Hand-over note: racing quadcopter for flying clubs

I spent Saturday with a club that runs weekend races and rents craft to beginners. They want a ready-built FPV racing quadcopter, flown by the picture from a camera on board. With two other clubs asking, plan on 400 a year.

What they need:
- 280 class: 280 mm between diagonally opposite motors.
- It travels ready to fly in a box 370 x 370 x 105 mm inside.
- No more than 700 g in the air, with full thrust at least 2.5 times the weight.
- It runs on packs they own: three cells, 11.1 V, 1500 mAh, 45C, 76 x 30 x 31 mm, 135 g, XT60 plug and four-pole JST XH balance plug. Flat out it may draw 500 W. A heat lasts three minutes.
- It carries their recording camera, 60 x 35 x 18 mm, 40 g, self-powered. They fly about 25° nose down and want that film level. People grab the craft by this camera: allow 50 N up, down, forwards or sideways.
- The pilot's camera tilts by hand from level to 30° up.
- Video on 5.8 GHz at the permitted 25 mW, usable across a 200 m course. Radio control on 2.4 GHz; the motors stop within a second of losing it.
- Beginners crash all day. The frame should survive a 3 m fall onto grass.
- Pack change in a minute without tools; propeller change with one spanner.
- Dry days, 5 to 35 °C, dust and cut grass.

Cost: £180 to build, without pack and recording camera, of which no more than £35 is for frame parts.

We are a small workshop with a lathe, a mill, CNC routers and assembly benches. Within reach are sheet-metal and casting shops, board assemblers, moulders, laser cutters, printing bureaus, the model-aircraft wholesalers and rubber converters.

---

**What the air and the ground ask for**

I start with weight. Pack and recorder are 175 g, and four small motors add 100 g. With frame, boards and fittings the parts come to 636 g, and I allow 14 g for leads and solder: 650 g, or 6.4 N. The brief's 2.5 times means 16 N of thrust, 4 N a rotor. A 5 x 3 inch propeller at 22,000 rpm should lift about 4.7 N, so four give 18.8 N, 2.9 times the weight. That lift needs a thrust stand to confirm it.

Such a propeller takes about 0.044 N m. A 2204 motor of 2300 rpm per volt gives 0.00415 N m per ampere: 11 A for its rated 0.045 N m, 16 A for its 0.065 N m peak. Torque and speed match the propeller without a gear, so it sits on the shaft. On a fresh pack of 12.6 V an uncapped throttle would raise thrust to 5.6 N and torque in proportion to 0.052 N m, above rated and below peak, and draw about 655 W. So the flight controller is set to cap each motor's output at 11.1 V over the pack's measured voltage: 88% at 12.6 V, and no cap from 11.1 V down. That gives up the fresh pack's extra lift.

For the 280 diagonal I put the motors at ±96 along and ±102 across. The discs then cover 318 x 330 mm and miss the body by over 13 mm. Six-inch propellers would lift more and still fit the box, but they would pass within 1 mm of the cover.

**A frame that may hit the ground**

Carbon plate is the obvious frame: stiffer and lighter. But it costs more, shields the 2.4 GHz aerials that I want inside, and needs a second structure round the boards. Moulding fails on volume: a tool at, say, £10,000 puts £25 on each of the first year's craft, against £35 for all frame parts. I choose 10 mm HDPE sheet, cut on our own router. It bends in a crash, passes radio, and is thick enough to hold things inside itself.

So the main plate is one piece, with every pocket cut from above in one set-up. Motor seats, lead channels and the electronics bay all leave a 3 mm floor. The seats put the motors 7 mm lower and wrap a wall round the bells; the blades still pass 8 mm above the arms. Separate arms would be cheaper to replace, but each needs a bolted joint in a plastic that creeps. I accept that a broken arm costs a plate.

The arms are 27.5 mm wide. Beside the 6 mm lead channel run through-slots that save mass and leave webs about 2.4 mm wide. Where the shorter row of rear slots ends, 91 mm from the motor, the uncapped 5.6 N gives 510 N mm. Over a section modulus near 170 mm³ that is 3 MPa, without counting the brace to the tail. HDPE yields near 25 MPa. Flight is easy; the crash decides.

Creep decides the fastenings. Each motor screw clamps through a brass sleeve as long as the floor is thick. An M3 x 6 loses 0.5 mm to its washer and 3 mm to the sleeve, and enters the motor by 2.5 mm however hard it is tightened. The cover's screws run into metal inserts.

**Where the battery and boards go**

A pack underneath would need legs over 31 mm tall and would take every landing. It goes on top, on a rubber pad, under a strap that closes on itself. The deck below it is a second piece of 10 mm HDPE, pocketed from below and then turned over for the slots and outline. It stands 3 mm above the plate on nylon spacers, and the front motor leads enter through that gap.

The bay has 17 mm of headroom. The power board stands on bosses 6 mm above the underside, and the flight controller sits 5 mm above it on the usual 30.5 mm square. The stack screws end 0.5 mm below the roof, which is tight. The roof is 3 mm there and 5 mm where the recorder's mount pulls on it.

Flat out, 500 W at 11.1 V is 45 A; the pack allows 67 A. Four motors at peak want 64 A for a moment, slightly over the XT60's lasting 60 A. Each motor has a 20 A speed controller. Three 1.7 mm phase leads lie side by side in each channel and are soldered, so a motor change needs an iron. There is no main fuse, because one that opened in the air would drop the craft. Thin leads have their own 2 A fuse.

**Holding a camera that people grab**

The recorder is tilted up 26°, so it looks level in flight. An upward pull of 50 N acts about 50 mm ahead of the rotor centre. A foot 9 mm long on three M2 screws would have a 4.5 mm lever: 50 × 51 / 4.5 is about 570 N on small inserts in HDPE. I add a toe with an M3 screw from below, 25 mm further forward. The cradle now tips about the rear edge of 6 mm bosses under its foot, and the pull at the toe is 50 × 49.7 / 28.3 = 88 N, spread by a 9 mm washer.

Foot, ramp, supports and tray are one cradle, sintered in PA12. Moulding it would need slides for hollows at three different angles. The recorder is strapped onto a rubber pad, with a wall about 4 mm behind it in case it slips.

The pilot's camera turns between two cheeks of a small PA12 bracket, held by the friction of two M2 screws. With its 12 g as much as 10 mm off the axis, gravity asks 1.2 N mm. The plate's nose closes round the lens as a hoop. At 30° the case clears the cover by about 1 mm; near level the lens clears the hoop by less than that.

The antenna stands on the deck's left side, with its elements about 80 mm up. That is above the pack but only level with the recorder's top, so the recorder shades part of the view forwards.

**Putting it together**

Inserts, spacers and sleeves go into the plate first, then the motors. The power board is soldered up on the bench and screwed in, followed by the flight controller, bracket and nose camera. Cradle, antenna socket and battery strap go onto the cover. The antenna's 120 mm pigtail lets the cover lift 80 mm before it must be unplugged. Six screws close the cover, and antenna, recorder and pack follow. Replacing the battery strap means taking the cover off. Propellers go on last, each under a turned washer and an M5 lock nut. The model's order still plugs the pack in before them; that has to be swapped, so that nobody fits a propeller to a live craft.

**Check against the brief**

- 280 class: met, 280 mm.
- Box: met, 318 x 330 x 91 mm, and at most 344 x 356 mm in plan with propeller guards.
- 700 g: an estimated 650 g without propeller guards, which may take all of the other 50 g; to be weighed with them on.
- Thrust 2.5 times weight: 2.9 by estimate, 2.7 if propeller guards bring the craft to 700 g; to be tested.
- Their packs: met, they fit, with almost 13 mm free before the cradle and 1 mm beside the XT60 plug, and 45 A flat out is within their 67 A.
- 500 W: to be measured. At 11.1 V four motors at 0.044 N m take 42.4 A, or 471 W, before idling losses and the boards. Uncapped, a fresh pack would give about 52 A at 12.6 V, or 655 W; the cap's 88% of 12.6 V is 11.1 V at the motors, and 471 W again. If the thrust stand reads over 500 W the cap comes down further, and the stand must show whether 500 W still yields the 18.8 N.
- Three-minute heat: to be tested. Using 80% of 16.7 Wh allows a mean of 266 W, just over half of full power.
- Their recording camera, filming level: met, strapped on at 26°, 1° from the 25° they fly at.
- 50 N on the recorder: to be tested in all four directions; upwards, 88 N at the toe screw. Forwards only the strap's grip holds the recorder, and the tension that this takes is still to be worked out.
- Camera tilt 0 to 30°: drawn, with the small gaps above, but not yet shown for real parts. The bracket can shift 0.25 mm on its screws alone, so the tolerances must be added up before release.
- Video over 200 m at 25 mW: transmitter power met, but the permit counts what is radiated, so the antenna's gain less the cable's loss needs working out; range to be tested.
- 2.4 GHz control: met by the receiver; the stop within a second of signal loss is to be tested, without propellers.
- 3 m fall: to be tested.
- Pack change in a minute: no tools needed, but each spare pack needs its own pad stuck on beforehand; time to be tested.
- Propeller change: one 8 mm spanner, with the motor's bell held by hand against the lock nut's friction; to be tested, as only 3 mm of the bell's rim stands above the plate.
- 5 to 35 °C, dust and grass: to be tested. The bay is open round its edge, and the sunk motors get less air.
- £180 and £35: not costed; every part has to be priced before release. HDPE, our own routing, no moulds and catalogue drives serve them.

Other trade-offs are mine too. Pack, recorder and nose camera alone put the centre of mass about 6.5 mm behind the rotors' middle, so the rear motors work harder. The bracket's two screws cut straight into HDPE, which I allow for 12 g. The propellers have no guards. With beginners flying and hands reaching for the recorder that can't stay: safe handling is missed, and before release each needs a hoop round its disc. The 13 mm between disc and cover give room, but weight is short. Four plain HDPE hoops of 6 x 3 mm section take 30 of the 50 g still free, which leaves 5 g apiece for the spokes that carry each hoop from its motor, under the blades. Their section and fixing have to be worked out, so that a push doesn't press the hoop into the blades, and so has their cost within the £35; then they are crash-tested with the frame. Fingers can still come in from above, so the recorder's strap is printed DISARM AT RADIO FIRST on the end that laps over its top, where the hand takes hold. A label on the cover would peel off the HDPE. A spare strap needs the same print. The model still lacks the propeller guards. Nothing cuts the motors on a low pack: a buzzer warns, and the pilot keeps control.

design.py (build123d, millimetres) builds the pieces and their assembly, and ends with product, the parts list, where each made piece names the folder of its shop programs. Its other words: bodies: what moves as one, the first standing still; joins: how the copies of a body hold; joints: a tree, each at 0 in the pose drawn; holds_by: the pair that keeps a setting, or hand, or load; cables: drawn only; order: each copy with the way it comes from, and how far; show: about six seconds of the product at work; in_place: wound, tied or threaded where it sits; yearly: how many are made in a year; spec: the ratings, loads, sizes and flows of such a product; drives: what moves each axis; tools: tool points with their payload; balances: it walks, flies, swims or balances. Part 1 of 2:

FILE: design.py
"""FPV racing quadcopter, 280 class, on a routed HDPE frame. x forward, y to its left, z up."""

import math

from build123d import *


# Stack of the frame. Heights count from the underside of the main plate.
SHEET = 10
EDGE_R = 1
FLOOR, ROOF = 3, 3  # under seats, channels and bay, and over the cover's pocket
GAP = 3
COVER_Z = SHEET + GAP
DECK_Z = COVER_Z + SHEET
ROOF_Z = DECK_Z - ROOF
WASHER_T, BUTTON_H = 0.5, 1.65
GROUND = WASHER_T + BUTTON_H  # the craft rests on the screw heads under the plate
M3_CLEAR, M2_CLEAR, M3_INSERT, M2_INSERT = 3.4, 2.4, 4, 3
PRESS, LEAD_IN = 0.1, 0.4  # interference of what is pushed into HDPE, and the chamfer that guides it

# Main plate. Outlines are corners (x, y, radius) of the right half.
MOTOR_X, MOTOR_Y = 96, 102
FRONT_ARM = ((MOTOR_X, -MOTOR_Y), 120)  # motor, and heading from it to the body
REAR_ARM = ((-MOTOR_X, -MOTOR_Y), 43)
ARM_W, POD_D, SEAT_D, POD_BLEND = 27.5, 35, 30.2, 12
SLOT_W, SLOT_ROW = 6, 8.4
FRONT_SLOTS = [(1, 19.5, 42.5), (1, 59, 72), (-1, 19.5, 42.5), (-1, 59, 70.5)]  # row, from, to along the arm
REAR_SLOTS = [(1, 19.5, 52), (1, 68.5, 91), (-1, 19.5, 52), (-1, 68.5, 109.5)]
FRONT_CHANNEL, REAR_CHANNEL = 70, 124
TAIL_X, TAIL_Y, NOSE_X, NOSE_Y, WAIST_Y = -111.5, 19, 115, 15.5, 30.5
BRACE_ROOT, NOSE_ROOT = 32, 70.5  # along the rear and the front arm
NOSE_OPENING = [(78.5, -21.5, 4), (112, -13.5, 4)]
BRACE_OPENINGS = [[(-106, -23, 4.5), (-84, -25.5, 3.5), (-84, -58.5, 3.5)],
                  [(-80.5, -27.5, 5), (-51, -27.5, 7), (-52.5, -42.6, 8), (-80.5, -68.7, 2.5)]]
BRACE_HOLE, BRACE_BORE, BRACE_DEEP = (-86.5, 54), 6, 3  # spare counterbored M3 holes
MOTOR_CROSS, CLIP_RELIEF = (16, 19), 8  # 16 x 19 motor pattern
BAY = [(-78, -21.5, 4), (-43, -21.5, 3), (-38.5, -26.5, 3), (-14, -26.5, 0), (-14, -21.5, 0),
       (18, -21.5, 3), (22, -24.5, 3), (64.5, -24.5, 4)]
TAIL_POCKET = [(-107, -14, 4), (-89, -17, 4)]
LIMITER_D = 4.5  # brass sleeves in the seats' floors take the motor screws' preload off the HDPE
PARK_AT, XH_L, XH_W, XH_H, XH_RIB = (2.8, -26), 10.7, 4.1, 7.5, 0.7  # parks the JST XHP-4 balance plug
PARK_DEEP, PARK_ROOM, PARK_RELIEF = 5, 0.2, 3.1  # its pocket, with reliefs for corners and ribs
WAIST_SCREWS = [(x, s * y) for x, y in ((45, 32), (-43, 30)) for s in (-1, 1)]
TAIL_SCREWS, TAIL_SINK = [(-83.5, -9), (-83.5, 9)], 1.5  # sunk clear of the battery
COVER_SCREWS = WAIST_SCREWS + TAIL_SCREWS
SPACER_D, SPACER_H = 6, 5  # pressed into counterbores, so that they stay when the cover is off
SPACER_Z = COVER_Z - SPACER_H
STACK = 30.5  # 30.5 x 30.5 controller pattern
STACK_SCREWS = [(a * STACK / 2, b * STACK / 2) for a in (1, -1) for b in (-1, 1)]
END_SCREWS = [(59.5, 0), (-72.5, 0)]
BOSS_D, BOSS_Z = 6, 6
BRACKET_SCREWS, BRACKET_PILOT = [(70.5, -7.5), (70.5, 7.5)], 2.3

# Cover
COVER_TAIL = [(-111, -20.5, 6), (-78, -26.7, 30), (-51, -26.7, 8)]
COVER_WAIST = [(-42.5, -39, 5), (-36.5, -29.7, 3), (-14, -29.7, 6), (-5, -23.5, 6), (12.5, -23.5, 8), (24, -31.2, 8)]
COVER_LOBE = [(-46, -36, 6), (-33, -42, 10), (-3.5, -42, 3)]  # left side, mirrored; carries the antenna
COVER_NOTCH = [(-3.5, -25, 3), (15, -25, 6), (24, -31.2, 8)]  # finger room round a USB plug
COVER_NOSE = [(39, -31.2, 3), (42, -38, 4), (53, -38, 8), (66, -31, 20), (78.5, -27.5, 5)]
POCKET_TAIL = [(-78, -22.5, 4), (-43, -22.5, 3)]
POCKET_WAIST = [(-38, -26, 3), (-15, -26, 3), (-7, -20, 3), (27, -20, 3)]
USB_X, USB_WINDOW = 5.5, 14  # lets a micro USB plug through the left wall to the flight controller
USB_BACK, USB_FRONT = USB_X - USB_WINDOW / 2, USB_X + USB_WINDOW / 2
POCKET_LEFT = [(-39.5, -26, 3), (-33, -26, 2), (-33, -39.5, 3), (-14, -39.5, 3), (-14, -27, 3), (-8, -21, 3),
               (USB_BACK, -21, 2), (USB_BACK, -31, 3), (USB_FRONT, -31, 3), (USB_FRONT, -21, 2), (27, -21, 3)]  # mirrored
POCKET_NOSE = [(33, -26, 3), (66, -26, 3), (75, -24.5, 3), (75, -15.5, 1), (84, -15.5, 0)]
# The roof is thicker under the cradle's foot and toe and round the antenna socket; three hollows lie between these ribs
RIB_H, FOOT_RIB_FRONT, TOE_RIB_BACK, TOE_RIB_FRONT = 2, 9, 22, 40
REAR_HOLLOW = [*POCKET_TAIL, *POCKET_WAIST[:2], (-8, -20.75, 2.5), (-4.5, 17.5, 2.5), (-13, 26, 3), (-39.5, 26, 3)]
MIDDLE_HOLLOW = [(FOOT_RIB_FRONT, -20, 2.5), (TOE_RIB_BACK, -20, 2.5), (TOE_RIB_BACK, 21, 2.5), (USB_FRONT, 21, 2), (USB_FRONT, 31, 3),
                 (USB_BACK, 31, 3), (USB_BACK, 18.5, 2.5), (FOOT_RIB_FRONT, 18.5, 2)]
NOSE_HOLLOW = [(TOE_RIB_FRONT, -26, 2.5), *POCKET_NOSE[1:]]
VENT_W = 2
COVER_SLOTS = [*[((-75, s * 18.2), (-44, s * 18.2)) for s in (-1, 1)],
               *[((61.5, s * y), (71, s * y)) for s in (-1, 1) for y in (17.5, 22.4)],
               ((-23, -1), (-13, -8.5)), ((-19, -11.5), (-12, -11.5)), ((-24, 17.5), (-11, 22)), ((-12, 16.5), (-7, 16.5))]
TIE_HOLE = (-5, -17.5)  # spare
CSK_D = 6.7  # ISO 10642 M3
XT60_AT, XT60_L, XT60_W, XT60_PITCH, XT60_ROOM = (-29.5, -20.2), 15.5, 8, 7.2, 0.6  # XT60 plug
ANTENNA_AT, SMA_D, SMA_HOLE, SMA_FLATS = (-25, 33), 6.35, 6.5, 8  # SMA 1/4-36 bulkhead socket
SMA_ROOM, SMA_CORNER, SMA_WASHER_T = 0.15, 0.55, 0.5  # a hexagonal recess keys its flange

# Bought motor, 22 x 4 stator with 12 teeth and 14 poles. Heights count from its mounting face.
BASE_D, BASE_T, SCALLOP_D = 25.6, 3, 8.7
TUBE_D, TUBE_H, AXLE_D, CLIP_D, MOTOR_PLAY = 9, 9.1, 3, 6, 0.05  # bearing tube, and the shaft's end with its clip
STATOR_D, STATOR_Z, STATOR_H, TEETH, AIR_GAP = 22, 4.1, 4, 12, 0.3  # 2204 stator; its height and level
BELL_D, BELL_Z, BELL_RIM, BELL_CROWN = 27.9, 9.5, 10.4, 11.1
RING_Z, RING_TOP = 3.4, 9.1  # the bell's steel ring
NECK_D, PROP_Z = 8.5, 15
WINDOWS, WINDOW_R, WINDOW_W, WINDOW_ARC = 3, 8.1, 6.2, 52
SHAFT_D, SHAFT_TOP, SHAFT_END, THREAD_Z, THREAD_PITCH = 5, 29, -1.9, 20, 0.8  # M5 propeller shaft

# Bought propeller, 5 x 3 inch. Stations: radius, trailing edge, leading edge, height of the underside's middle, thickness.
PROP_PITCH, ROOT_ANGLE = 76, 20
HUB_D, HUB_H, HUB_BORE, HUB_DRAFT = 10.6, 5.6, 5.1, 1
BLADE = [(3.2, 2.6, 2.6, 2.3, 2.4), (8, 4.9, 5, 2.3, 2.1), (15, 5.5, 7, 2.6, 1.8), (25, 5, 8.2, 3, 1.6), (35, 4.4, 8.1, 3.3, 1.4),
         (45, 3.8, 7.1, 3.6, 1.2), (54, 3.2, 5.5, 4, 0.95), (59, 2.9, 4.2, 4.3, 0.8), (61.5, 2.7, 2.6, 4.4, 0.65), (63, 2.2, 0.2, 4.5, 0.45)]
# Clark Y section from the tail over the back and round the nose: shares of the chord from the nose, and of the thickness
AEROFOIL = [(1, 0), (0.7, 0.63), (0.5, 0.9), (0.3, 1), (0.1, 0.82), (0.025, 0.56), (0, 0.3), (0.025, 0.12), (0.1, 0.04), (0.3, 0), (0.65, 0), (1, 0)]
BLADE_TAIL = 0.25  # thickness of the trailing edge
PROP_WASHER_D, PROP_WASHER_T, PROP_WASHER_RIM, PROP_WASHER_FLAT, PROP_WASHER_BORE = 13, 1.3, 0.7, 9.4, 5.2
# Neighbouring rotors turn opposite ways, so that their torques cancel.
# Each rotor: name, side, arm, hand (1 clockwise from above), heading of its blades, and of a window of its bell
ROTORS = [("front right", 1, FRONT_ARM, 1, 151.5, 17), ("front left", -1, FRONT_ARM, -1, 127, 25),
          ("rear left", -1, REAR_ARM, 1, 52, 90), ("rear right", 1, REAR_ARM, -1, 129, 72)]

# Boards and what they carry
BOARD_T, BOARD_HOLE = 1.6, 3.2
POWER_BOARD = [(-77, -20.5, 3), (-42.5, -20.5, 2), (-38, -25.5, 2), (-19, -25.5, 2), (-19, -20.5, 1),
               (18.5, -20.5, 2), (22.5, -23.5, 2), (63.5, -23.5, 3)]
POWER_TOP = BOSS_Z + BOARD_T
CONTROLLER_W, CONTROLLER_R, STANDOFF_H = 36, 2.5, 5
CONTROLLER_Z = POWER_TOP + STANDOFF_H
SOCKET_PITCH = 7.5
ESC_SIZE, VTX_SIZE, RECEIVER_SIZE = (23, 12, 5), (30, 21, 6), (26, 15, 5)
ESC_PLACES = [(39.5, -17), (39.5, 17), (-56.5, 14.3), (-56.5, -14.3)]
VTX_AT, RECEIVER_AT = (39.5, 0), (-55, 0)
ESC_PAD, ESC_PAD_PITCH, ESC_PAD_GAP = (4, 3.2), 4.6, 4  # flat supply pads, an iron's width behind each speed controller
ESC_PADS = [(x - ESC_SIZE[0] / 2 - ESC_PAD_GAP - ESC_PAD[0] / 2, y) for x, y in ESC_PLACES]
XT60_HOLE = 3.6
CONTROLLER_FEED, TRANSMITTER_FEED, FEED_PITCH = (21.5, 0), (21.5, -7.5), 2.2
COAX_PLUG, COAX_D = (12, -4), 1.4  # U.FL plug on top of the transmitter
SOCKET_POLES = 1  # pitch of the JST SH sockets
LEAD_D, SIGNAL_D, BATTERY_LEAD_D, BALANCE_PITCH = 1.7, 0.8, 3.6, 2.5  # 20, 28 and 14 AWG

# Battery and straps
BATTERY_X, BATTERY_FRONT, BATTERY_EXIT, BATTERY_W, BATTERY_H, BATTERY_R = -89.5, -15, -13.5, 30, 31, 2
PAD_L, PAD_W, PAD_T, PAD_X, PAD_R = 59, 28, 1, -59, 3
STRAP_W, STRAP_T, BATTERY_STRAP_X = 20, 1.3, -58.5

# Cradle and recording camera
FOOT_X, FOOT_L, CRADLE_W, FOOT_Z, FOOT_TOP = 3.7, 9, 36, 26, 40
CRADLE_SCREWS = [(FOOT_X, y) for y in (-14.8, 0, 14.8)]
KEEL_W = 6  # the cradle stands on a boss round each screw, and on a keel from the middle one to the toe
TOE_AT, TOE_D, TOE_HOLE = (29, 0), 10, 7.5  # a fourth screw, from below, takes the recorder's leverage
TOE_WASHER_T = 0.8
RAMP = Pos(9, 0, FOOT_Z) * Rot(0, -14, 0)
RAMP_L, RAMP_T, RAMP_TAPER, POST_W, POST_L = 68.5, 5, 51, 12, 10
RAMP_HOLE, RAMP_HOLE_D = (46.5, 10.2), 10
SUPPORT_X, SUPPORT_L = 26, 9
BACK_STOP, BACK_STOP_T, BACK_STOP_H = 10, 7, 21
TRAY = Pos(25, 0, 40.8) * Rot(0, -26, 0)  # the recorder's underside
TRAY_L, TRAY_T, TRAY_NOSE_R = 53, 3, 16
# Thick parts are cored out from below, on both sides of a middle rib: place along and across, length, width and height
FOOT_CORE = (FOOT_X, 7.4, 5, 8, 12)
RAMP_CORES = [(3.5, 9.5, 5, 13, 3), (BACK_STOP, 9.5, 4, 13, 18), (18, 11, 7.5, 10, 3), (SUPPORT_X, 10.5, 5, 10, 8.5), (35, 9.5, 9, 13, 3),
              (RAMP_L - POST_L / 2, 0, 6, 8, 16)]
TRAY_CORE = (27, 8.5, 24, 13, 1.4)
TRAY_PAD_L, TRAY_PAD_W, TRAY_PAD_X = 44, 26, 25
RECORDER_L, RECORDER_W, RECORDER_H, RECORDER_R, RECORDER_STRAP_X = 55.5, 34.5, 17.5, 3, 27.5

# Antenna
ANTENNA_PLUG_Z, ANTENNA_CAP_Z, ANTENNA_CAP_D, ANTENNA_TOP_D, ANTENNA_CAP_H, STEM_D = 25.5, 75.5, 33.5, 27, 13.5, 3.2

# Nose camera
PIVOT_X, PIVOT_Z, CAMERA_TILT = 89, 15, 25
TILT_RANGE = (0, 30)
CAMERA_W, CAMERA_BACK, LENS_FRONT = 26, 4.5, 22
VIDEO_EXIT = 4  # its lead leaves so far above the axis, and passes under the cover's roof at every tilt
CHEEK_T, CHEEK_H = 2, 9.5
BRACKET_X, BRACKET_BAR, BRACKET_T = 66, 9, 2.5  # under the cover

BOTTOM = (Align.CENTER, Align.CENTER, Align.MIN)
TOP = (Align.CENTER, Align.CENTER, Align.MAX)
FLIP = Rot(180, 0, 0)


def outline(corners):
    """A face from corners (x, y, radius)."""
    area = sum(a[0] * b[1] - b[0] * a[1] for a, b in zip(corners, corners[1:] + corners[:1]))
    with BuildSketch(mode=Mode.PRIVATE) as shape:
        Polygon(*[c[:2] for c in (corners if area > 0 else corners[::-1])], align=None)
        for x, y, radius in corners:
            if radius:
                fillet(shape.vertices().sort_by_distance((x, y, 0))[0], radius)
    return shape.sketch


def left(corners):
    return [(x, -y, r) for x, y, r in reversed(corners)]


def symmetric(corners):
    return outline(corners + left(corners))


def sharp_corners(sketch):
    """The vertices at which a sketch's edges don't run on smoothly."""
    found = []
    for vertex in sketch.vertices():
        ways = [e.tangent_at(t) for e in sketch.edges() for t in (0, 1) if (e @ t - Vector(vertex)).length < 1e-5]
        if abs(ways[0].dot(ways[1])) < 0.9999:
            found.append(vertex)
    return found


def on_arm(arm, along, across=0, side=1):
    """A place on an arm, from its motor; side -1 is the left arm."""
    (x, y), heading = arm
    c, s = math.cos(math.radians(heading)), math.sin(math.radians(heading))
    return x + along * c - across * s, side * (y + along * s + across * c)


def arm_at_waist(arm, across):
    return on_arm(arm, (-WAIST_Y - on_arm(arm, 0, across)[1]) / math.sin(math.radians(arm[1])), across)


def slot(start, end, width):
    with BuildSketch(mode=Mode.PRIVATE) as shape:
        SlotCenterPoint(((start[0] + end[0]) / 2, (start[1] + end[1]) / 2), end, width)
    return shape.sketch


def turned(profile):
    """A solid from corners (radius, z) about the z axis."""
    with BuildPart(mode=Mode.PRIVATE) as part:
        with BuildSketch(Plane.XZ):
            add(outline([(*corner, 0)[:3] for corner in profile]))
        revolve(axis=Axis.Z)
    return part.part


def ring(outside, bore, height):
    return turned([(bore / 2, 0), (outside / 2, 0), (outside / 2, height), (bore / 2, height)])


MOTORS = [Pos(*on_arm(arm, 0, 0, side), FLOOR) * Rot(0, 0, side * arm[1]) for _, side, arm, *_ in ROTORS]
MOTOR_HOLES = [tuple(Vector(MOTOR_CROSS[k % 2] / 2, 0).rotate(Axis.Z, 45 + 90 * k))[:2] for k in range(4)]
MOTOR_SCREWS = [tuple((motor * Pos(*hole)).position)[:2] for motor in MOTORS for hole in MOTOR_HOLES]
BRACE_HOLES = [(BRACE_HOLE[0], s * BRACE_HOLE[1]) for s in (-1, 1)]


# ---------------------------------------------------------------- frame
def plate_outline():
    half = ARM_W / 2
    corners = [(TAIL_X, -TAIL_Y, 6), (*on_arm(REAR_ARM, BRACE_ROOT, half), 9), (*on_arm(REAR_ARM, 0, half), 0),
               (*on_arm(REAR_ARM, 0, -half), 0), (*arm_at_waist(REAR_ARM, -half), 10), (*arm_at_waist(FRONT_ARM, half), 14),
               (*on_arm(FRONT_ARM, 0, half), 0), (*on_arm(FRONT_ARM, 0, -half), 0), (*on_arm(FRONT_ARM, NOSE_ROOT, -half), 8),
               (NOSE_X, -NOSE_Y, 7)]
    with BuildSketch(mode=Mode.PRIVATE) as shape:
        add(symmetric(corners))
        with GridLocations(2 * MOTOR_X, 2 * MOTOR_Y, 2, 2):
            Circle(POD_D / 2)
        fillet(sharp_corners(shape), POD_BLEND)
    return shape.sketch


def plate_openings():
    with BuildSketch(mode=Mode.PRIVATE) as shape:
        for arm, slots in ((FRONT_ARM, FRONT_SLOTS), (REAR_ARM, REAR_SLOTS)):
            for row, start, end in slots:
                add(slot(on_arm(arm, start, row * SLOT_ROW), on_arm(arm, end, row * SLOT_ROW), SLOT_W))
        for corners in BRACE_OPENINGS:
            add(outline(corners))
        mirror(about=Plane.XZ)
        add(symmetric(NOSE_OPENING))
    return shape.sketch


def plate_pockets():
    """Motor seats, lead channels, the bay and the tail pocket: all go down to the floor."""
    with BuildSketch(mode=Mode.PRIVATE) as shape:
        add(symmetric(BAY))
        for arm, length in ((FRONT_ARM, FRONT_CHANNEL), (REAR_ARM, REAR_CHANNEL)):
            for side in (1, -1):
                add(slot(on_arm(arm, 0, 0, side), on_arm(arm, length, 0, side), SLOT_W))
        with GridLocations(2 * MOTOR_X, 2 * MOTOR_Y, 2, 2):
            Circle(SEAT_D / 2)
        fillet(sharp_corners(shape), 1.5)
        add(symmetric(TAIL_POCKET))
    return shape.sketch


def plate_bosses():
    """The board's bosses; those near a wall run into it."""
    with BuildSketch(mode=Mode.PRIVATE) as shape:
        with Locations(*STACK_SCREWS):
            Circle(BOSS_D / 2)
        for x, y in END_SCREWS:
            add(slot((x, y), (x + math.copysign(BOSS_D, x), y), BOSS_D))
    return shape.sketch


def plate_floor():
    """What is cut below the bosses' tops; a cutter of 3 leaves its radius beside them."""
    with BuildSketch(mode=Mode.PRIVATE) as shape:
        add(plate_pockets())
        add(plate_bosses(), mode=Mode.SUBTRACT)
        fillet(sharp_corners(shape), 1.6)
    return shape.sketch


def park_pocket():
    """Its middle pinches the plug's body; its ends clear the square corners and, outboard, the ribs."""
    with BuildSketch(mode=Mode.PRIVATE) as shape:
        with Locations(PARK_AT):
            Rectangle(XH_L - PARK_RELIEF, XH_W - PRESS)
            with Locations((0, -PARK_ROOM / 2)), GridLocations(XH_L + PARK_ROOM - PARK_RELIEF, 0, 2, 1):
                RectangleRounded(PARK_RELIEF, XH_W + 2 * XH_RIB + PARK_ROOM, 1.05)
        fillet(sharp_corners(shape), 0.5)
    return shape.sketch


def make_main_plate():
    with BuildPart() as plate:
        extrude(plate_outline(), SHEET)
        extrude(plate_openings(), SHEET, dir=(0, 0, 1), mode=Mode.SUBTRACT)
        extrude(Pos(Z=BOSS_Z) * plate_pockets(), SHEET, dir=(0, 0, 1), mode=Mode.SUBTRACT)
        fillet(plate.edges().group_by(Axis.Z)[-1], EDGE_R)
        extrude(Pos(Z=FLOOR) * plate_floor(), BOSS_Z - FLOOR, dir=(0, 0, 1), mode=Mode.SUBTRACT)
        extrude(Pos(Z=SHEET - PARK_DEEP) * park_pocket(), PARK_DEEP, dir=(0, 0, 1), mode=Mode.SUBTRACT)
        chamfer(plate.faces().sort_by(Axis.Z)[-1].inner_wires().sort_by_distance((*PARK_AT, SHEET))[0].edges(), LEAD_IN)
        with Locations(Pos(Z=SHEET)):
            with Locations(*STACK_SCREWS, *END_SCREWS):
                Hole(M3_CLEAR / 2)
            with Locations(*MOTOR_SCREWS):
                Hole((LIMITER_D - PRESS) / 2)
            with GridLocations(2 * MOTOR_X, 2 * MOTOR_Y, 2, 2):
                Hole(CLIP_RELIEF / 2)
            with Locations(*COVER_SCREWS):
                CounterBoreHole(M3_INSERT / 2, (SPACER_D - PRESS) / 2, SHEET - SPACER_Z)
                CounterSinkHole(M3_INSERT / 2, (SPACER_D - PRESS) / 2 + LEAD_IN, counter_sink_angle=90)
            with Locations(*BRACKET_SCREWS):
                Hole(BRACKET_PILOT / 2)
            with Locations(*BRACE_HOLES):
                CounterBoreHole(M3_CLEAR / 2, BRACE_BORE / 2, BRACE_DEEP)
    return plate.part


def cover_outline():
    return outline(COVER_TAIL + COVER_WAIST + COVER_NOSE + left(COVER_TAIL + COVER_LOBE + COVER_NOTCH + COVER_NOSE))


def cover_pockets():
    with BuildSketch(mode=Mode.PRIVATE) as shape:
        add(outline(POCKET_TAIL + POCKET_WAIST + POCKET_NOSE + left(POCKET_TAIL + POCKET_LEFT + POCKET_NOSE)))
        add(symmetric(TAIL_POCKET))
    return shape.sketch


def cover_hollows():
    """What is cut on from the ribs to the roof."""
    with BuildSketch(mode=Mode.PRIVATE) as shape:
        add([outline(REAR_HOLLOW + left(POCKET_TAIL)), outline(MIDDLE_HOLLOW), symmetric(NOSE_HOLLOW), symmetric(TAIL_POCKET)])
    return shape.sketch


def socket_recess():
    with BuildSketch(mode=Mode.PRIVATE) as shape:
        with Locations(ANTENNA_AT):
            RegularPolygon((SMA_FLATS + SMA_ROOM) / 2, 6, major_radius=False)
        fillet(shape.vertices(), SMA_CORNER)
    return shape.sketch


def xt60_outline(grow=0):
    """The plug's section, with its two bevelled corners to the rear."""
    x, y, bevel = XT60_L / 2 + grow, XT60_W / 2 + grow, 2.5
    return symmetric([(-x, bevel - y, 1.1), (bevel - x, -y, 1.1), (x, -y, 1.1)])


def make_cover():
    with BuildPart() as cover:
        extrude(cover_outline(), SHEET)
        fillet(cover.edges().group_by(Axis.Z)[-1], EDGE_R)
        extrude(cover_pockets(), SHEET - ROOF - RIB_H, dir=(0, 0, 1), mode=Mode.SUBTRACT)
        for sketch in (cover_hollows(), socket_recess()):
            extrude(Pos(Z=SHEET - ROOF - RIB_H) * sketch, RIB_H, dir=(0, 0, 1), mode=Mode.SUBTRACT)
        with BuildSketch():
            for start, end in COVER_SLOTS:
                add(slot(start, end, VENT_W))
            with Locations(XT60_AT):
                add(xt60_outline(XT60_ROOM))
        extrude(amount=SHEET, mode=Mode.SUBTRACT)
        with Locations(Pos(Z=SHEET)):
            with Locations(*WAIST_SCREWS):
                CounterSinkHole(M3_CLEAR / 2, CSK_D / 2, counter_sink_angle=90)
            with Locations(*TAIL_SCREWS):
                CounterSinkHole(M3_CLEAR / 2, CSK_D / 2 + TAIL_SINK, counter_sink_angle=90)
            with Locations(*CRADLE_SCREWS):
                Hole(M2_INSERT / 2)
            with Locations(TIE_HOLE, TOE_AT):
                Hole(M3_CLEAR / 2)
            with Locations(ANTENNA_AT):
                Hole(SMA_HOLE / 2)
    return cover.part


def cores_in(plane, x, y, length, width, height):
    """A pair of pockets that rise from a plane; one, if they meet in the middle."""
    with BuildPart(mode=Mode.PRIVATE) as pockets:
        with BuildSketch(Plane(plane)):
            with Locations((x, -y), (x, y)):
                RectangleRounded(length, width, 1.5)
        extrude(amount=height)
    return pockets.part


def make_cradle():
    """A foot on the cover, a ramp that springs forward from it, and the recorder's tray on two supports, sintered as one."""
    half = CRADLE_W / 2
    with BuildPart(mode=Mode.PRIVATE) as supports:
        with Locations(RAMP * Pos(RAMP_L - POST_L / 2, 0, 0)):
            Box(POST_L, POST_W, 25, align=BOTTOM)
        fillet(supports.edges().group_by(SortBy.LENGTH)[-1], 1)
        with Locations(RAMP * Pos(SUPPORT_X, 0, RAMP_T / 2)):
            Box(SUPPORT_L, CRADLE_W, 12, align=BOTTOM)
        split(bisect_by=Plane(TRAY * Pos(Z=-PAD_T - TRAY_T)), keep=Keep.BOTTOM)
    with BuildPart(mode=Mode.PRIVATE) as keel:
        with BuildSketch(Plane.XY.offset(DECK_Z)):
            add(slot(CRADLE_SCREWS[1], TOE_AT, KEEL_W))
            with Locations(*CRADLE_SCREWS[::2]):
                Circle(KEEL_W / 2)
            with Locations(TOE_AT):
                Circle(TOE_D / 2)
        extrude(amount=FOOT_TOP - DECK_Z)
        split(bisect_by=Plane(RAMP * Pos(Z=RAMP_T - 1)), keep=Keep.BOTTOM)
    with BuildPart() as cradle:
        with Locations((FOOT_X, 0, FOOT_Z)):
            Box(FOOT_L, CRADLE_W, FOOT_TOP - FOOT_Z, align=BOTTOM)
        fillet(cradle.edges().filter_by(Axis.Z).group_by(Axis.X)[0], 2)
        chamfer(cradle.edges().group_by(Axis.Z)[-1], 0.4)
        with BuildSketch(Plane(RAMP)):
            add(symmetric([(0, -half, 0), (RAMP_TAPER, -half, 18), (RAMP_L, -POST_W / 2, 1)]))
            with Locations(*[(RAMP_HOLE[0], s * RAMP_HOLE[1]) for s in (-1, 1)]):
                Circle(RAMP_HOLE_D / 2, mode=Mode.SUBTRACT)
        extrude(amount=RAMP_T)
        with Locations((FOOT_X + FOOT_L / 2, 0, FOOT_Z)):
            Box(1.6, CRADLE_W, RAMP_T - 0.4, align=BOTTOM)
        with BuildSketch(Plane(RAMP * Rot(90, 0, 0))):
            back, front = BACK_STOP - BACK_STOP_T / 2, BACK_STOP + BACK_STOP_T / 2
            add(outline([(back - 2, 1, 0), (front + 3, 1, 0), (front + 3, RAMP_T, 0), (front, RAMP_T, 2.5), (front, BACK_STOP_H, 2),
                         (back, BACK_STOP_H, 3.5), (back, RAMP_T, 1.5), (back - 2, RAMP_T, 0)]))
        extrude(amount=half, both=True)
        add(supports.part)
        with BuildSketch(Plane(TRAY * Pos(Z=-PAD_T))):
            add(symmetric([(0, -RECORDER_W / 2, 2), (TRAY_L, -RECORDER_W / 2, TRAY_NOSE_R)]))
        extrude(amount=-TRAY_T)
        add(cores_in(Pos(Z=FOOT_Z), *FOOT_CORE), mode=Mode.SUBTRACT)
        for sizes in RAMP_CORES:
            add(cores_in(RAMP, *sizes), mode=Mode.SUBTRACT)
        add(cores_in(TRAY * Pos(Z=-PAD_T - TRAY_T), *TRAY_CORE), mode=Mode.SUBTRACT)
        add(keel.part)
        with Locations(*[(x, y, FOOT_TOP) for x, y in CRADLE_SCREWS]):
            Hole(M2_CLEAR / 2)
        with Locations(Pos(*TOE_AT, DECK_Z) * FLIP):
            Hole(M3_INSERT / 2, TOE_HOLE)
    return cradle.part


def make_camera_bracket():
    """A bar on the plate, and two cheeks that the pivot screws draw against the camera."""
    with BuildPart() as bracket:
        with BuildSketch(Plane.XZ):
            top = SHEET + CHEEK_H
            add(outline([(BRACKET_X, SHEET, 0), (PIVOT_X + 4.5, SHEET, 4), (PIVOT_X + 4.5, top, 4), (BRACKET_X + 6, top, 3), (BRACKET_X, SHEET + BRACKET_T, 0)]))
        extrude(amount=CAMERA_W / 2 + CHEEK_T, both=True)
        fillet(bracket.edges().group_by(Axis.Y)[0] + bracket.edges().group_by(Axis.Y)[-1], 0.5)
        with BuildSketch(Plane.XZ):
            add(outline([(BRACKET_X - 1, SHEET + BRACKET_T, 0), (BRACKET_X + BRACKET_BAR, SHEET + BRACKET_T, 0), (BRACKET_X + BRACKET_BAR, 0, 0),
                         (NOSE_X, 0, 0), (NOSE_X, DECK_Z, 0), (BRACKET_X - 1, DECK_Z, 0)]))
        extrude(amount=CAMERA_W / 2, both=True, mode=Mode.SUBTRACT)
        with Locations(*[(x, y, SHEET) for x, y in BRACKET_SCREWS]):
            Hole(M3_CLEAR / 2)
        with Locations(*[Pos(PIVOT_X, s * (CAMERA_W / 2 + CHEEK_T), PIVOT_Z) * Rot(-90 * s, 0, 0) for s in (-1, 1)]):
            CounterSinkHole(1.1, 2.25, CHEEK_T, counter_sink_angle=90)
    return bracket.part


def make_battery_pad():
    with BuildPart() as pad:
        with BuildSketch():
            RectangleRounded(PAD_L, PAD_W, PAD_R)
        extrude(amount=PAD_T)
    return pad.part


def make_recorder_pad():
    with BuildPart() as pad:
        with BuildSketch():
            RectangleRounded(TRAY_PAD_L, TRAY_PAD_W, PAD_R)
        extrude(amount=PAD_T)
    return pad.part


# ---------------------------------------------------------------- motor and propeller
def make_motor_base():
    """A cross with four M3 holes, and the tube that carries the stator; the bearings in it are left out"""
    with BuildPart() as base:
        with BuildSketch():
            Circle(BASE_D / 2)
            with PolarLocations(BASE_D / 2, 4):
                Circle(SCALLOP_D / 2, mode=Mode.SUBTRACT)
        extrude(amount=BASE_T)
        Cylinder(TUBE_D / 2, TUBE_H, align=BOTTOM)
        Hole((AXLE_D + MOTOR_PLAY) / 2)
        with Locations(*MOTOR_HOLES):
            Hole(1.5)
    return base.part


def make_motor_bell():
    """All that turns in the motor: shaft with its clip, cap with three windows, and the steel ring with its magnets."""
    rim, bore, axle, shaft, seam = BELL_D / 2, STATOR_D / 2 + AIR_GAP, AXLE_D / 2, SHAFT_D / 2, 0.15
    with BuildPart() as bell:
        add(turned([(0, SHAFT_END), (axle, SHAFT_END), (axle, -0.8), (CLIP_D / 2, -0.8), (CLIP_D / 2, -MOTOR_PLAY), (axle, -MOTOR_PLAY),
                    (axle, TUBE_H + MOTOR_PLAY), (shaft, TUBE_H + MOTOR_PLAY), (shaft, BELL_Z), (bore, BELL_Z), (bore, RING_Z), (rim, RING_Z),
                    (rim, RING_TOP - 2 * seam), (rim - seam, RING_TOP - seam), (rim, RING_TOP), (rim, BELL_RIM, 1.2), (NECK_D / 2, BELL_CROWN, 0.6),
                    (NECK_D / 2, PROP_Z), (shaft, PROP_Z), (shaft, SHAFT_TOP - 0.6), (shaft - 0.6, SHAFT_TOP), (0, SHAFT_TOP)]))
        with BuildSketch(Plane.XY.offset(BELL_Z)):
            for k in range(WINDOWS):
                SlotArc(Edge.make_circle(WINDOW_R, start_angle=360 * k / WINDOWS - WINDOW_ARC / 2, end_angle=360 * k / WINDOWS + WINDOW_ARC / 2), WINDOW_W)
        extrude(amount=PROP_Z - BELL_Z, mode=Mode.SUBTRACT)
    return bell.part


def make_stator_core():
    with BuildPart() as core:
        with BuildSketch(Plane.XY.offset(STATOR_Z)):
            Circle(STATOR_D / 2)
            Circle(STATOR_D / 2 - 0.9, mode=Mode.SUBTRACT)
            with PolarLocations(STATOR_D / 2, TEETH, 180 / TEETH):
                Rectangle(3, 1.2, mode=Mode.SUBTRACT)
            with PolarLocations(8, TEETH):
                Rectangle(5, 1.6)
            Circle(6.4)
            Circle(TUBE_D / 2, mode=Mode.SUBTRACT)
        extrude(amount=STATOR_H)
    return core.part


def make_stator_winding():
    """Twelve coils, and the ring of their connections underneath."""
    with BuildPart(mode=Mode.PRIVATE) as coil:
        for radius, width, height in ((6.5, 3.1, 5.2), (9.7, 4.3, 5.4)):
            with BuildSketch(Plane.YZ.offset(radius)):
                with Locations((0, 0.1)):
                    RectangleRounded(width, height, 1.2)
        loft()
        Box(STATOR_D, 1.6, STATOR_H, mode=Mode.SUBTRACT)
    with BuildPart() as winding:
        with Locations((0, 0, STATOR_Z + STATOR_H / 2)), PolarLocations(0, TEETH):
            add(coil.part)
        with Locations((0, 0, STATOR_Z - 0.58)):
            add(ring(16, 14, 0.5))
    return winding.part


def blade_section(station):
    """A flat-bottomed aerofoil with a round nose and a thin tail, set at the pitch of its radius."""
    radius, trail, lead, height, thickness = station
    rise = (trail + lead) / 2 * min(PROP_PITCH / (2 * math.pi * radius), math.tan(math.radians(ROOT_ANGLE)))
    tail, nose = Vector(radius, trail, height - rise), Vector(radius, -lead, height + rise)
    points = [nose + (tail - nose) * along + Vector(0, 0, thickness * share) for along, share in AEROFOIL]
    points[0] += Vector(0, 0, BLADE_TAIL)
    run = [math.copysign(math.sqrt(along), k - AEROFOIL.index(min(AEROFOIL))) for k, (along, _) in enumerate(AEROFOIL)]
    return Face(Wire([Edge.make_spline(points, parameters=run), Edge.make_line(points[-1], points[0])]))


def make_propeller_cw():
    with BuildPart(mode=Mode.PRIVATE) as blade:
        loft([blade_section(station) for station in BLADE])
    end = HUB_D / 2 - HUB_H / 2 * math.tan(math.radians(HUB_DRAFT))
    with BuildPart() as propeller:
        add(turned([(HUB_BORE / 2, 0), (end, 0), (HUB_D / 2, HUB_H / 2), (end, HUB_H), (HUB_BORE / 2, HUB_H)]))
        with PolarLocations(0, 2):
            add(blade.part)
    return propeller.part


def make_propeller_ccw():
    with BuildPart() as propeller:
        add(make_propeller_cw())
        mirror(about=Plane.XZ, mode=Mode.REPLACE)
    return propeller.part


def make_propeller_washer():
    with BuildPart() as washer:
        add(turned([(PROP_WASHER_BORE / 2, 0), (PROP_WASHER_D / 2, 0), (PROP_WASHER_D / 2, PROP_WASHER_RIM),
                    (PROP_WASHER_FLAT / 2, PROP_WASHER_T), (PROP_WASHER_BORE / 2, PROP_WASHER_T)]))
    return washer.part


# ---------------------------------------------------------------- boards and electrics
def make_power_board():
    with BuildPart() as board:
        with BuildSketch():
            add(symmetric(POWER_BOARD))
            with Locations(*STACK_SCREWS, *END_SCREWS):
                Circle(BOARD_HOLE / 2, mode=Mode.SUBTRACT)
            with Locations(XT60_AT), GridLocations(XT60_PITCH, 0, 2, 1):
                Circle(XT60_HOLE / 2, mode=Mode.SUBTRACT)
        extrude(amount=BOARD_T)
    return board.part


def make_flight_controller():
    with BuildPart() as board:
        with BuildSketch():
            RectangleRounded(CONTROLLER_W, CONTROLLER_W, CONTROLLER_R)
            with Locations(*STACK_SCREWS):
                Circle(BOARD_HOLE / 2, mode=Mode.SUBTRACT)
        extrude(amount=BOARD_T)
    return board.part


def sleeved(size, chips, chip):
    """A small board in shrink sleeve, through which its chips show."""
    with BuildPart(mode=Mode.PRIVATE) as unit:
        Box(size[0], size[1], size[2] - 0.6, align=BOTTOM)
        fillet(unit.edges().filter_by(Axis.X), 1.2)
        with Locations(*[(x, y, size[2]) for x, y in chips]):
            Box(*chip, 1, align=TOP)
    return unit.part


def make_speed_controller():
    return sleeved(ESC_SIZE, [(x, y) for x in (-6, 0, 6) for y in (-2.3, 2.3)], (4.5, 3.6))


def make_transmitter():
    """The pigtail's U.FL plug is drawn on its socket"""
    with BuildPart() as transmitter:
        add(sleeved(VTX_SIZE, [(-2, 0)], (20, 17)))
        with Locations((*COAX_PLUG, VTX_SIZE[2])):
            Cylinder(1.4, 2.4)
    return transmitter.part


def make_receiver():
    return sleeved(RECEIVER_SIZE, [(-5, 0), (4, 0)], (6, 6))


def make_xt60_socket():
    """The craft's half: a shroud round two pins."""
    height = DECK_Z - POWER_TOP
    with BuildPart() as socket:
        extrude(xt60_outline(), height)
        extrude(Pos(Z=height - 7.5) * xt60_outline(-0.8), 7.5, mode=Mode.SUBTRACT)
        with Locations((0, 0, height - 7.5)), GridLocations(XT60_PITCH, 0, 2, 1):
            Cylinder(1.75, 6.5, align=BOTTOM)
        with GridLocations(XT60_PITCH, 0, 2, 1):  # solder tails
            Cylinder(XT60_HOLE / 2 - 0.15, BOARD_T + 1.5, align=TOP)
    return socket.part


def make_xt60_plug():
    with BuildPart() as plug:
        extrude(xt60_outline(), 8)
        chamfer(plug.edges().group_by(Axis.Z)[-1], 0.4)
        with Locations((1, -XT60_W / 2, 4), (1, XT60_W / 2, 4)):
            Box(9.5, 0.8, 4.6, mode=Mode.SUBTRACT)
        extrude(xt60_outline(-0.85), -7.3)
        with GridLocations(XT60_PITCH, 0, 2, 1):
            Cylinder(1.75, 8, align=TOP, mode=Mode.SUBTRACT)
    return plug.part


def make_lead_sleeve():
    return turned([(0, 0), (2.5, 0), (2.5, 2.6, 0.8), (BATTERY_LEAD_D / 2, 3.6), (0, 3.6)])


def make_balance_plug():
    """JST XHP-4: a square body with four poles at 2.5, two ribs on one side, and the flange that it is pulled by."""
    with BuildPart() as plug:
        Box(XH_L, XH_W, XH_H, align=BOTTOM)
        with Locations((0, -(XH_W + XH_RIB) / 2)), GridLocations(3 * BALANCE_PITCH, 0, 2, 1):
            Box(0.8, XH_RIB, XH_H, align=BOTTOM)
        with Locations((0, -0.8, XH_H)):
            Box(XH_L + 1.6, XH_W + 1.6, 0.8, align=TOP)
        with Locations((0, 0, XH_H)), GridLocations(BALANCE_PITCH, 0, 4, 1):
            Box(1.9, 2.4, 1, mode=Mode.SUBTRACT)
    return plug.part


def make_battery():
    """Three pouch cells in shrink wrap; the leads leave at the two front corners."""
    with BuildPart() as battery:
        with BuildSketch(Plane.XZ):
            add(outline([(BATTERY_X, 0, 0), (BATTERY_FRONT - 9, 0, 12), (BATTERY_FRONT - 0.5, 9, 4), (BATTERY_FRONT - 0.5, BATTERY_H - 9, 4),
                         (BATTERY_FRONT - 8, BATTERY_H, 12), (BATTERY_X, BATTERY_H, 0)]))
        extrude(amount=BATTERY_W / 2, both=True)
        fillet([e for e in battery.edges() if abs(e.center().Y) > 1 or e.center().X < BATTERY_X + 1], BATTERY_R)
        with BuildSketch(Plane.XY.offset(8)):
            side = BATTERY_W / 2 + 0.2
            add(symmetric([(BATTERY_FRONT - 6, -side, 0.6), (BATTERY_EXIT, -side, 0.6), (BATTERY_EXIT, -10, 0.6), (BATTERY_FRONT, -7, 3)]))
        extrude(amount=13)
    return battery.part


def strap(inner, flap_from, flap_to, top):
    """A closed band round the corners `inner` (y, z, radius), with the end that laps over its top."""
    with BuildPart(mode=Mode.PRIVATE) as band:
        with BuildSketch(Plane.YZ):
            offset(outline(inner), STRAP_T)
            add(outline(inner), mode=Mode.SUBTRACT)
        extrude(amount=STRAP_W / 2, both=True)
        with BuildSketch(Plane.XY.offset(top + STRAP_T)):
            add(outline([(-STRAP_W / 2, flap_from, 2), (STRAP_W / 2, flap_from, 6), (STRAP_W / 2, flap_to, 0), (-STRAP_W / 2, flap_to, 0)]))
        extrude(amount=STRAP_T)
    return band.part


def make_battery_strap():
    top, through = DECK_Z + PAD_T + BATTERY_H, 17.4
    half = [(through, ROOF_Z, 0.3), (through, DECK_Z + 1, 5), (BATTERY_W / 2, top, BATTERY_R)]
    return strap(half + [(-y, z, r) for y, z, r in reversed(half)], -3, BATTERY_W / 2 - 1, top)


def make_recorder_strap():
    half = [(RECORDER_W / 2, -PAD_T - TRAY_T, 0.1), (RECORDER_W / 2, RECORDER_H, RECORDER_R)]
    return strap(half + [(-y, z, r) for y, z, r in reversed(half)], -6, RECORDER_W / 2 - 2, RECORDER_H)


def make_recorder():
    """Action camera: two shells with a seam, three buttons, a lamp, microphone holes and the lens ring."""
    with BuildPart() as case:
        with BuildSketch():
            add(symmetric([(0, -RECORDER_W / 2, RECORDER_R + 0.5), (RECORDER_L, -RECORDER_W / 2, RECORDER_R + 1)]))
        extrude(amount=RECORDER_H)
        fillet(case.edges().group_by(Axis.Z)[-1], RECORDER_R)
        fillet(case.edges().group_by(Axis.Z)[0], 1.5)
        with BuildSketch(Plane.XY.offset(6.5)):
            Rectangle(3 * RECORDER_L, 2 * RECORDER_W)
            add(symmetric([(0.4, 0.4 - RECORDER_W / 2, RECORDER_R), (RECORDER_L - 0.4, 0.4 - RECORDER_W / 2, RECORDER_R + 0.6)]), mode=Mode.SUBTRACT)
        extrude(amount=0.5, mode=Mode.SUBTRACT)
        with BuildSketch(Plane.XY.offset(RECORDER_H)):
            with Locations(*[(x, -9.5) for x in (24.5, 34.5, 44.5)]):
                Circle(3.9)
                Circle(3.2, mode=Mode.SUBTRACT)
            with Locations((12, 2)):
                Ellipse(4, 10)
            with Locations((36.5, 8)):
                SlotOverall(4.5, 2, rotation=90)
        extrude(amount=-0.5, mode=Mode.SUBTRACT)
        with BuildSketch(Plane.XZ.offset(RECORDER_W / 2)):
            with Locations((46, 3)), GridLocations(1.6, 0, 2, 1):
                Circle(0.5)
        extrude(amount=-1, mode=Mode.SUBTRACT)
        with Locations(Pos(RECORDER_L, 0, RECORDER_H / 2) * Rot(0, 90, 0)):
            add(turned([(0, -5), (8.7, -5), (8.7, 4, 0.8), (6.6, 4), (6.6, 3.3), (4, 2), (0, 2)]))
    return case.part


def make_recorder_plate():
    with BuildPart() as plate:
        with BuildSketch():
            Ellipse(4, 10)
        extrude(amount=0.5)
    return plate.part


def lens(diameter):
    return turned([(0, 0), (diameter / 2, 0), (diameter / 2, 0.3), (diameter / 4, 1, diameter / 2), (0, 1)])


def make_recorder_lens():
    return lens(7.6)


def make_nose_camera():
    """Built about its pivot, looking along +x; an M2 thread in each side."""
    with BuildPart() as camera:
        with BuildSketch(Plane.YZ.offset(-CAMERA_BACK)):
            RectangleRounded(CAMERA_W, CAMERA_W, 3)
        extrude(amount=CAMERA_BACK + LENS_FRONT)
        with Locations(Rot(0, 90, 0)):
            add(turned([(0, -CAMERA_BACK), (19, -CAMERA_BACK), (19, -1), (16, 2.5, 6), (8.2, 8.5, 8), (7.6, 13), (7.6, 14.4), (6.6, 14.4), (6.6, 18.5),
                        (7.3, 19), (7.3, LENS_FRONT, 0.5), (5.6, LENS_FRONT), (4.4, LENS_FRONT - 1.5), (0, LENS_FRONT - 1.5)]), mode=Mode.INTERSECT)
        with BuildSketch(Plane.YZ.offset(13)):  # knurl of the lens's lock ring
            with PolarLocations(7.7, 24):
                Rectangle(0.8, 0.7)
        extrude(amount=1.4, mode=Mode.SUBTRACT)
        with BuildSketch(Plane.YZ.offset(-CAMERA_BACK)):  # rear cap
            with Locations((0, -2)):
                RectangleRounded(20, 16, 2)
        extrude(amount=-4.5)
        with Locations(*[Pos(0, s * CAMERA_W / 2, 0) * Rot(90, 0, 0) for s in (-1, 1)]):
            Hole(1, 4)
    return camera.part


def make_nose_lens():
    return lens(8.4)


def make_antenna_socket():
    """Right-angle SMA bulkhead socket; z = 0 is its flange, under the cover."""
    with BuildPart() as socket:
        Cylinder(SMA_D / 2, 10, align=BOTTOM)
        with BuildSketch():
            RegularPolygon(SMA_FLATS / 2, 6, major_radius=False)
        extrude(amount=-2)
        Box(5.5, 5.5, 6.5, align=TOP, rotation=(0, 0, 45))
        with Locations(Pos(0, 0, -4.5) * Rot(0, 0, -45) * Rot(0, 90, 0)):
            Cylinder(1.6, 8, align=BOTTOM)
    return socket.part


def make_antenna_nut():
    return nut(SMA_D, SMA_FLATS, 1.6)


def make_antenna_washer():
    return ring(10, SMA_HOLE, SMA_WASHER_T)


def make_antenna_plug():
    with BuildPart() as plug:
        with BuildSketch():
            RegularPolygon(SMA_FLATS / 2, 6, major_radius=False)
        extrude(amount=6)
        Cylinder(2.4, 9, align=BOTTOM)
        Cylinder(SMA_D / 2, 4.5, align=BOTTOM, mode=Mode.SUBTRACT)
    return plug.part


def make_antenna_stem():
    """Semi-rigid coax with the four skewed lobes that the cap hides."""
    with BuildPart() as stem:
        with Locations((0, 0, ANTENNA_PLUG_Z + 9)):
            Cylinder(STEM_D / 2, ANTENNA_CAP_Z - ANTENNA_PLUG_Z - 2.5, align=BOTTOM)
        with Locations((0, 0, ANTENNA_CAP_Z + 5)):
            with Locations(*[Rot(0, 0, 90 * k) * Pos(6.3, 0, 0) * Rot(40, 0, 0) for k in range(4)]):
                Torus(5.3, 0.4)
    return stem.part


def make_antenna_cap():
    low, high, wall = ANTENNA_CAP_D / 2, ANTENNA_TOP_D / 2, 1
    return turned([(low - wall, 0), (low, 0), (high, ANTENNA_CAP_H, 1.5), (8.5, ANTENNA_CAP_H), (8.2, ANTENNA_CAP_H - 0.3), (0, ANTENNA_CAP_H - 0.3),
                   (0, ANTENNA_CAP_H - 1.3), (high - 0.7, ANTENNA_CAP_H - 1.3)])


def make_antenna_dish():
    rim = ANTENNA_CAP_D / 2
    return turned([(STEM_D / 2, -3), (rim - 2, -3, 1.5), (rim, 0), (rim - 1.2, 0), (rim - 2.6, -2), (STEM_D / 2, -2)])


# ---------------------------------------------------------------- standard fasteners
def screw(d, length, head, key, key_top):
    """head: corners (radius, z) from the shank outward and up; key: the socket across flats."""
    with BuildPart(mode=Mode.PRIVATE) as part:
        add(turned([(0, -length), (d * 0.4, -length), (d / 2, d * 0.1 - length), *head, (0, key_top)]))
        with BuildSketch(Plane.XY.offset(key_top)):
            RegularPolygon(key / 2, 6, major_radius=False)
        extrude(amount=-d * 0.35, mode=Mode.SUBTRACT)
    return part.part


def button_screw(length):
    return screw(3, length, [(1.5, 0), (2.85, 0), (2.85, 0.3), (2.1, 1.4, 2), (1.3, BUTTON_H)], 2, BUTTON_H)


def countersunk_screw(d, length):
    head = CSK_D / 2 * d / 3
    return screw(d, length, [(d / 2, d / 2 - head), (head, 0)], d * 2 / 3, 0)


def nut(d, flats, height):
    with BuildPart(mode=Mode.PRIVATE) as part:
        with BuildSketch():
            RegularPolygon(flats / 2, 6, major_radius=False)
        extrude(amount=height)
        c = flats * 0.06
        add(turned([(d / 2, 0), (flats / 2, 0), (flats * 0.6, c), (flats * 0.6, height - c), (flats / 2, height), (d / 2, height)]), mode=Mode.INTERSECT)
    return part.part


def make_motor_screw():
    return button_screw(6)


def make_stack_screw():
    return button_screw(20)


def make_board_screw():
    return button_screw(14)


def make_cover_screw():
    return countersunk_screw(3, 20)


def make_toe_screw():
    return button_screw(12)


def make_pivot_screw():
    return countersunk_screw(2, 5)


def make_cradle_screw():
    return screw(2, 20, [(1, 0), (1.9, 0), (1.9, 2, 0.3)], 1.5, 2)


def make_bracket_screw():
    return screw(2.9, 9.5, [(1.45, 0), (2.75, 0), (2.75, 2.4, 1.2)], 2, 2.4)


def lock_nut(d, flats, thread_height, height):
    """A nut with the collar that holds its nylon ring."""
    collar = flats / 2 - d / 20
    with BuildPart(mode=Mode.PRIVATE) as part:
        add(nut(d, flats, thread_height))
        add(turned([(d / 2, thread_height), (collar, thread_height), (collar, height, d * 0.18), (d / 2, height)]))
    return part.part


def make_propeller_nut():
    return lock_nut(SHAFT_D, 8, 4.7, 6.2)


def make_board_nut():
    return lock_nut(3, 5.5, 2.4, 4)


def make_standoff():
    return ring(6, 3.2, STANDOFF_H)


def make_washer():
    return ring(7, 3.2, WASHER_T)


def make_toe_washer():
    return ring(9, 3.2, TOE_WASHER_T)


def make_cover_spacer():
    return ring(SPACER_D, 3.2, SPACER_H)


def make_motor_limiter():
    return turned([(1.6, 0), (LIMITER_D / 2 - 0.2, 0), (LIMITER_D / 2, LEAD_IN), (LIMITER_D / 2, FLOOR), (1.6, FLOOR)])


def insert(d, outside, length):
    return turned([(d / 2, -length), (outside / 2, -length), (outside / 2, 0), (d / 2, 0)])


def make_cover_insert():
    return insert(3, M3_INSERT, 6)


def make_toe_insert():
    return insert(3, M3_INSERT, 6)


def make_cradle_insert():
    return insert(2, M2_INSERT, ROOF)


# ---------------------------------------------------------------- places
CRAFT = Pos(Z=GROUND)
STATORS = [CRAFT * motor for motor in MOTORS]
BELLS = [Pos(stator.position) * Rot(0, 0, rotor[5]) for stator, rotor in zip(STATORS, ROTORS)]
PROPS = [Pos(stator.position) * Pos(Z=PROP_Z) * Rot(0, 0, rotor[4]) for stator, rotor in zip(STATORS, ROTORS)]

CAMERA = CRAFT * Pos(PIVOT_X, 0, PIVOT_Z) * Rot(0, -CAMERA_TILT, 0)
RECORDER = CRAFT * TRAY


def at(place, z):
    return CRAFT * Pos(place[0], place[1], z)


if __name__ == "__main__":
    base, core, winding, bell = make_motor_base(), make_stator_core(), make_stator_winding(), make_motor_bell()
    cw, ccw, propeller_washer, propeller_nut = make_propeller_cw(), make_propeller_ccw(), make_propeller_washer(), make_propeller_nut()
    motor_screw, stack_screw, board_screw, cover_screw = make_motor_screw(), make_stack_screw(), make_board_screw(), make_cover_screw()
    pivot_screw, cradle_screw, bracket_screw = make_pivot_screw(), make_cradle_screw(), make_bracket_screw()
    washer, limiter, board_nut, standoff = make_washer(), make_motor_limiter(), make_board_nut(), make_standoff()
    spacer, cover_insert, cradle_insert, esc, sleeve = make_cover_spacer(), make_cover_insert(), make_cradle_insert(), make_speed_controller(), make_lead_sleeve()
    assembly = Compound(children=[
        CRAFT * make_main_plate(),  # Main plate-1
        at((0, 0), COVER_Z) * make_cover(),  # Cover-1
        *[at(p, SPACER_Z) * cover_insert for p in COVER_SCREWS],  # Cover insert
        *[at(p, SPACER_Z) * spacer for p in COVER_SCREWS],  # Cover spacer
        *[at(p, DECK_Z) * cover_screw for p in WAIST_SCREWS],  # Cover screw
        *[at(p, DECK_Z - TAIL_SINK) * cover_screw for p in TAIL_SCREWS],  # Cover screw
        *[m * base for m in STATORS],  # Motor base
        *[m * core for m in STATORS],  # Stator core
        *[m * winding for m in STATORS],  # Stator winding
        *[m * bell for m in BELLS],  # Motor bell
        *[at(p, 0) * limiter for p in MOTOR_SCREWS],  # Motor limiter
        *[m * cw for m in PROPS[0::2]],  # Propeller CW
        *[m * ccw for m in PROPS[1::2]],  # Propeller CCW
        *[m * Pos(Z=HUB_H) * propeller_washer for m in PROPS],  # Propeller washer
        *[m * Pos(Z=HUB_H + PROP_WASHER_T) * propeller_nut for m in PROPS],  # Propeller nut
        *[at(p, -WASHER_T) * washer for p in MOTOR_SCREWS + STACK_SCREWS + END_SCREWS],  # Washer
        *[at(p, -WASHER_T) * FLIP * motor_screw for p in MOTOR_SCREWS],  # Motor screw
        *[at(p, -WASHER_T) * FLIP * stack_screw for p in STACK_SCREWS],  # Stack screw
        *[at(p, -WASHER_T) * FLIP * board_screw for p in END_SCREWS],  # Board screw
        at((0, 0), BOSS_Z) * make_power_board(),  # Power board-1
        *[at(p, POWER_TOP) * standoff for p in STACK_SCREWS],  # Standoff
        at((0, 0), CONTROLLER_Z) * make_flight_controller(),  # Flight controller-1
        *[at(p, CONTROLLER_Z + BOARD_T) * board_nut for p in STACK_SCREWS],  # Board nut
        *[at(p, POWER_TOP) * board_nut for p in END_SCREWS],  # Board nut
        *[at(p, POWER_TOP) * esc for p in ESC_PLACES],  # Speed controller
        at(VTX_AT, POWER_TOP) * make_transmitter(),  # Transmitter-1
        at(RECEIVER_AT, POWER_TOP) * make_receiver(),  # Receiver-1
        at(XT60_AT, POWER_TOP) * make_xt60_socket(),  # XT60 socket-1
        at(XT60_AT, DECK_Z) * make_xt60_plug(),  # XT60 plug-1
        at(XT60_AT, DECK_Z + 8) * Pos(X=XT60_PITCH / 2) * sleeve,  # Red sleeve-1
        at(XT60_AT, DECK_Z + 8) * Pos(X=-XT60_PITCH / 2) * sleeve,  # Black sleeve-1
        at(PARK_AT, SHEET - PARK_DEEP) * make_balance_plug(),  # Balance plug-1
        at((PAD_X, 0), DECK_Z) * make_battery_pad(),  # Battery pad-1
        at((0, 0), DECK_Z + PAD_T) * make_battery(),  # Battery-1
        at((BATTERY_STRAP_X, 0), 0) * make_battery_strap(),  # Battery strap-1
        CRAFT * make_cradle(),  # Cradle-1
        *[at(p, FOOT_TOP) * cradle_screw for p in CRADLE_SCREWS],  # Cradle screw
        *[at(p, DECK_Z) * cradle_insert for p in CRADLE_SCREWS],  # Cradle insert
        at(TOE_AT, DECK_Z) * FLIP * make_toe_insert(),  # Toe insert-1
        at(TOE_AT, ROOF_Z - RIB_H) * FLIP * make_toe_washer(),  # Toe washer-1
        at(TOE_AT, ROOF_Z - RIB_H - TOE_WASHER_T) * FLIP * make_toe_screw(),  # Toe screw-1
        RECORDER * Pos(TRAY_PAD_X, 0, -PAD_T) * make_recorder_pad(),  # Recorder pad-1
        RECORDER * make_recorder(),  # Recorder-1
        RECORDER * Pos(12, 2, RECORDER_H - 0.5) * make_recorder_plate(),  # Recorder cooling plate-1
        RECORDER * Pos(RECORDER_L + 2, 0, RECORDER_H / 2) * Rot(0, 90, 0) * make_recorder_lens(),  # Recorder lens-1
        RECORDER * Pos(X=RECORDER_STRAP_X) * make_recorder_strap(),  # Recorder strap-1
        CRAFT * make_camera_bracket(),  # Camera bracket-1
        *[at(p, SHEET + BRACKET_T) * bracket_screw for p in BRACKET_SCREWS],  # Bracket screw
        CAMERA * make_nose_camera(),  # Nose camera-1
        CAMERA * Pos(X=LENS_FRONT - 1.5) * Rot(0, 90, 0) * make_nose_lens(),  # Nose lens-1
        *[CAMERA * Pos(Y=s * (CAMERA_W / 2 + CHEEK_T)) * Rot(-90 * s, 0, 0) * pivot_screw for s in (-1, 1)],  # Pivot screw
        at(ANTENNA_AT, ROOF_Z) * make_antenna_socket(),  # Antenna socket-1
        at(ANTENNA_AT, DECK_Z) * make_antenna_washer(),  # Antenna washer-1
        at(ANTENNA_AT, DECK_Z + SMA_WASHER_T) * make_antenna_nut(),  # Antenna nut-1
        at(ANTENNA_AT, ANTENNA_PLUG_Z) * make_antenna_plug(),  # Antenna plug-1
        at(ANTENNA_AT, 0) * make_antenna_stem(),  # Antenna stem-1
        at(ANTENNA_AT, ANTENNA_CAP_Z) * make_antenna_dish(),  # Antenna dish-1
        at(ANTENNA_AT, ANTENNA_CAP_Z) * make_antenna_cap(),  # Antenna cap-1
    ])


# ---------------------------------------------------------------- product
def copies(name, count, first=1):
    return [f"{name}-{k}" for k in range(first, first + count)]


def point(x, y, z):
    return [x, y, z + GROUND]


def thread(male, d, pitch, start, end):
    return {"male": male, "d": d, "pitch": pitch, "from": list(start), "to": list(end)}


def made(folder, material, finish, **more):
    return {"folder": folder, "material": material, "finish": finish, **more}


def bought(name, material, finish, grams, **more):
    return {"bought": name, "material": material, "finish": finish, "grams": grams, **more}


def propeller(k):
    return f"Propeller {'CW' if ROTORS[k][3] > 0 else 'CCW'}-{k // 2 + 1}"


def motor(k):
    return [f"{name}-{k + 1}" for name in ("Motor base", "Stator core", "Stator winding", "Motor bell")]


def rotor_body(k):
    return [*(f"{name}-{k + 1}" for name in ("Motor bell", "Propeller washer", "Propeller nut")), propeller(k)]


def put(names, way=(0, 0, 1), travel=30):
    return {"put": names, "from": list(way), "travel": travel}


DOWN = (0, 0, -1)
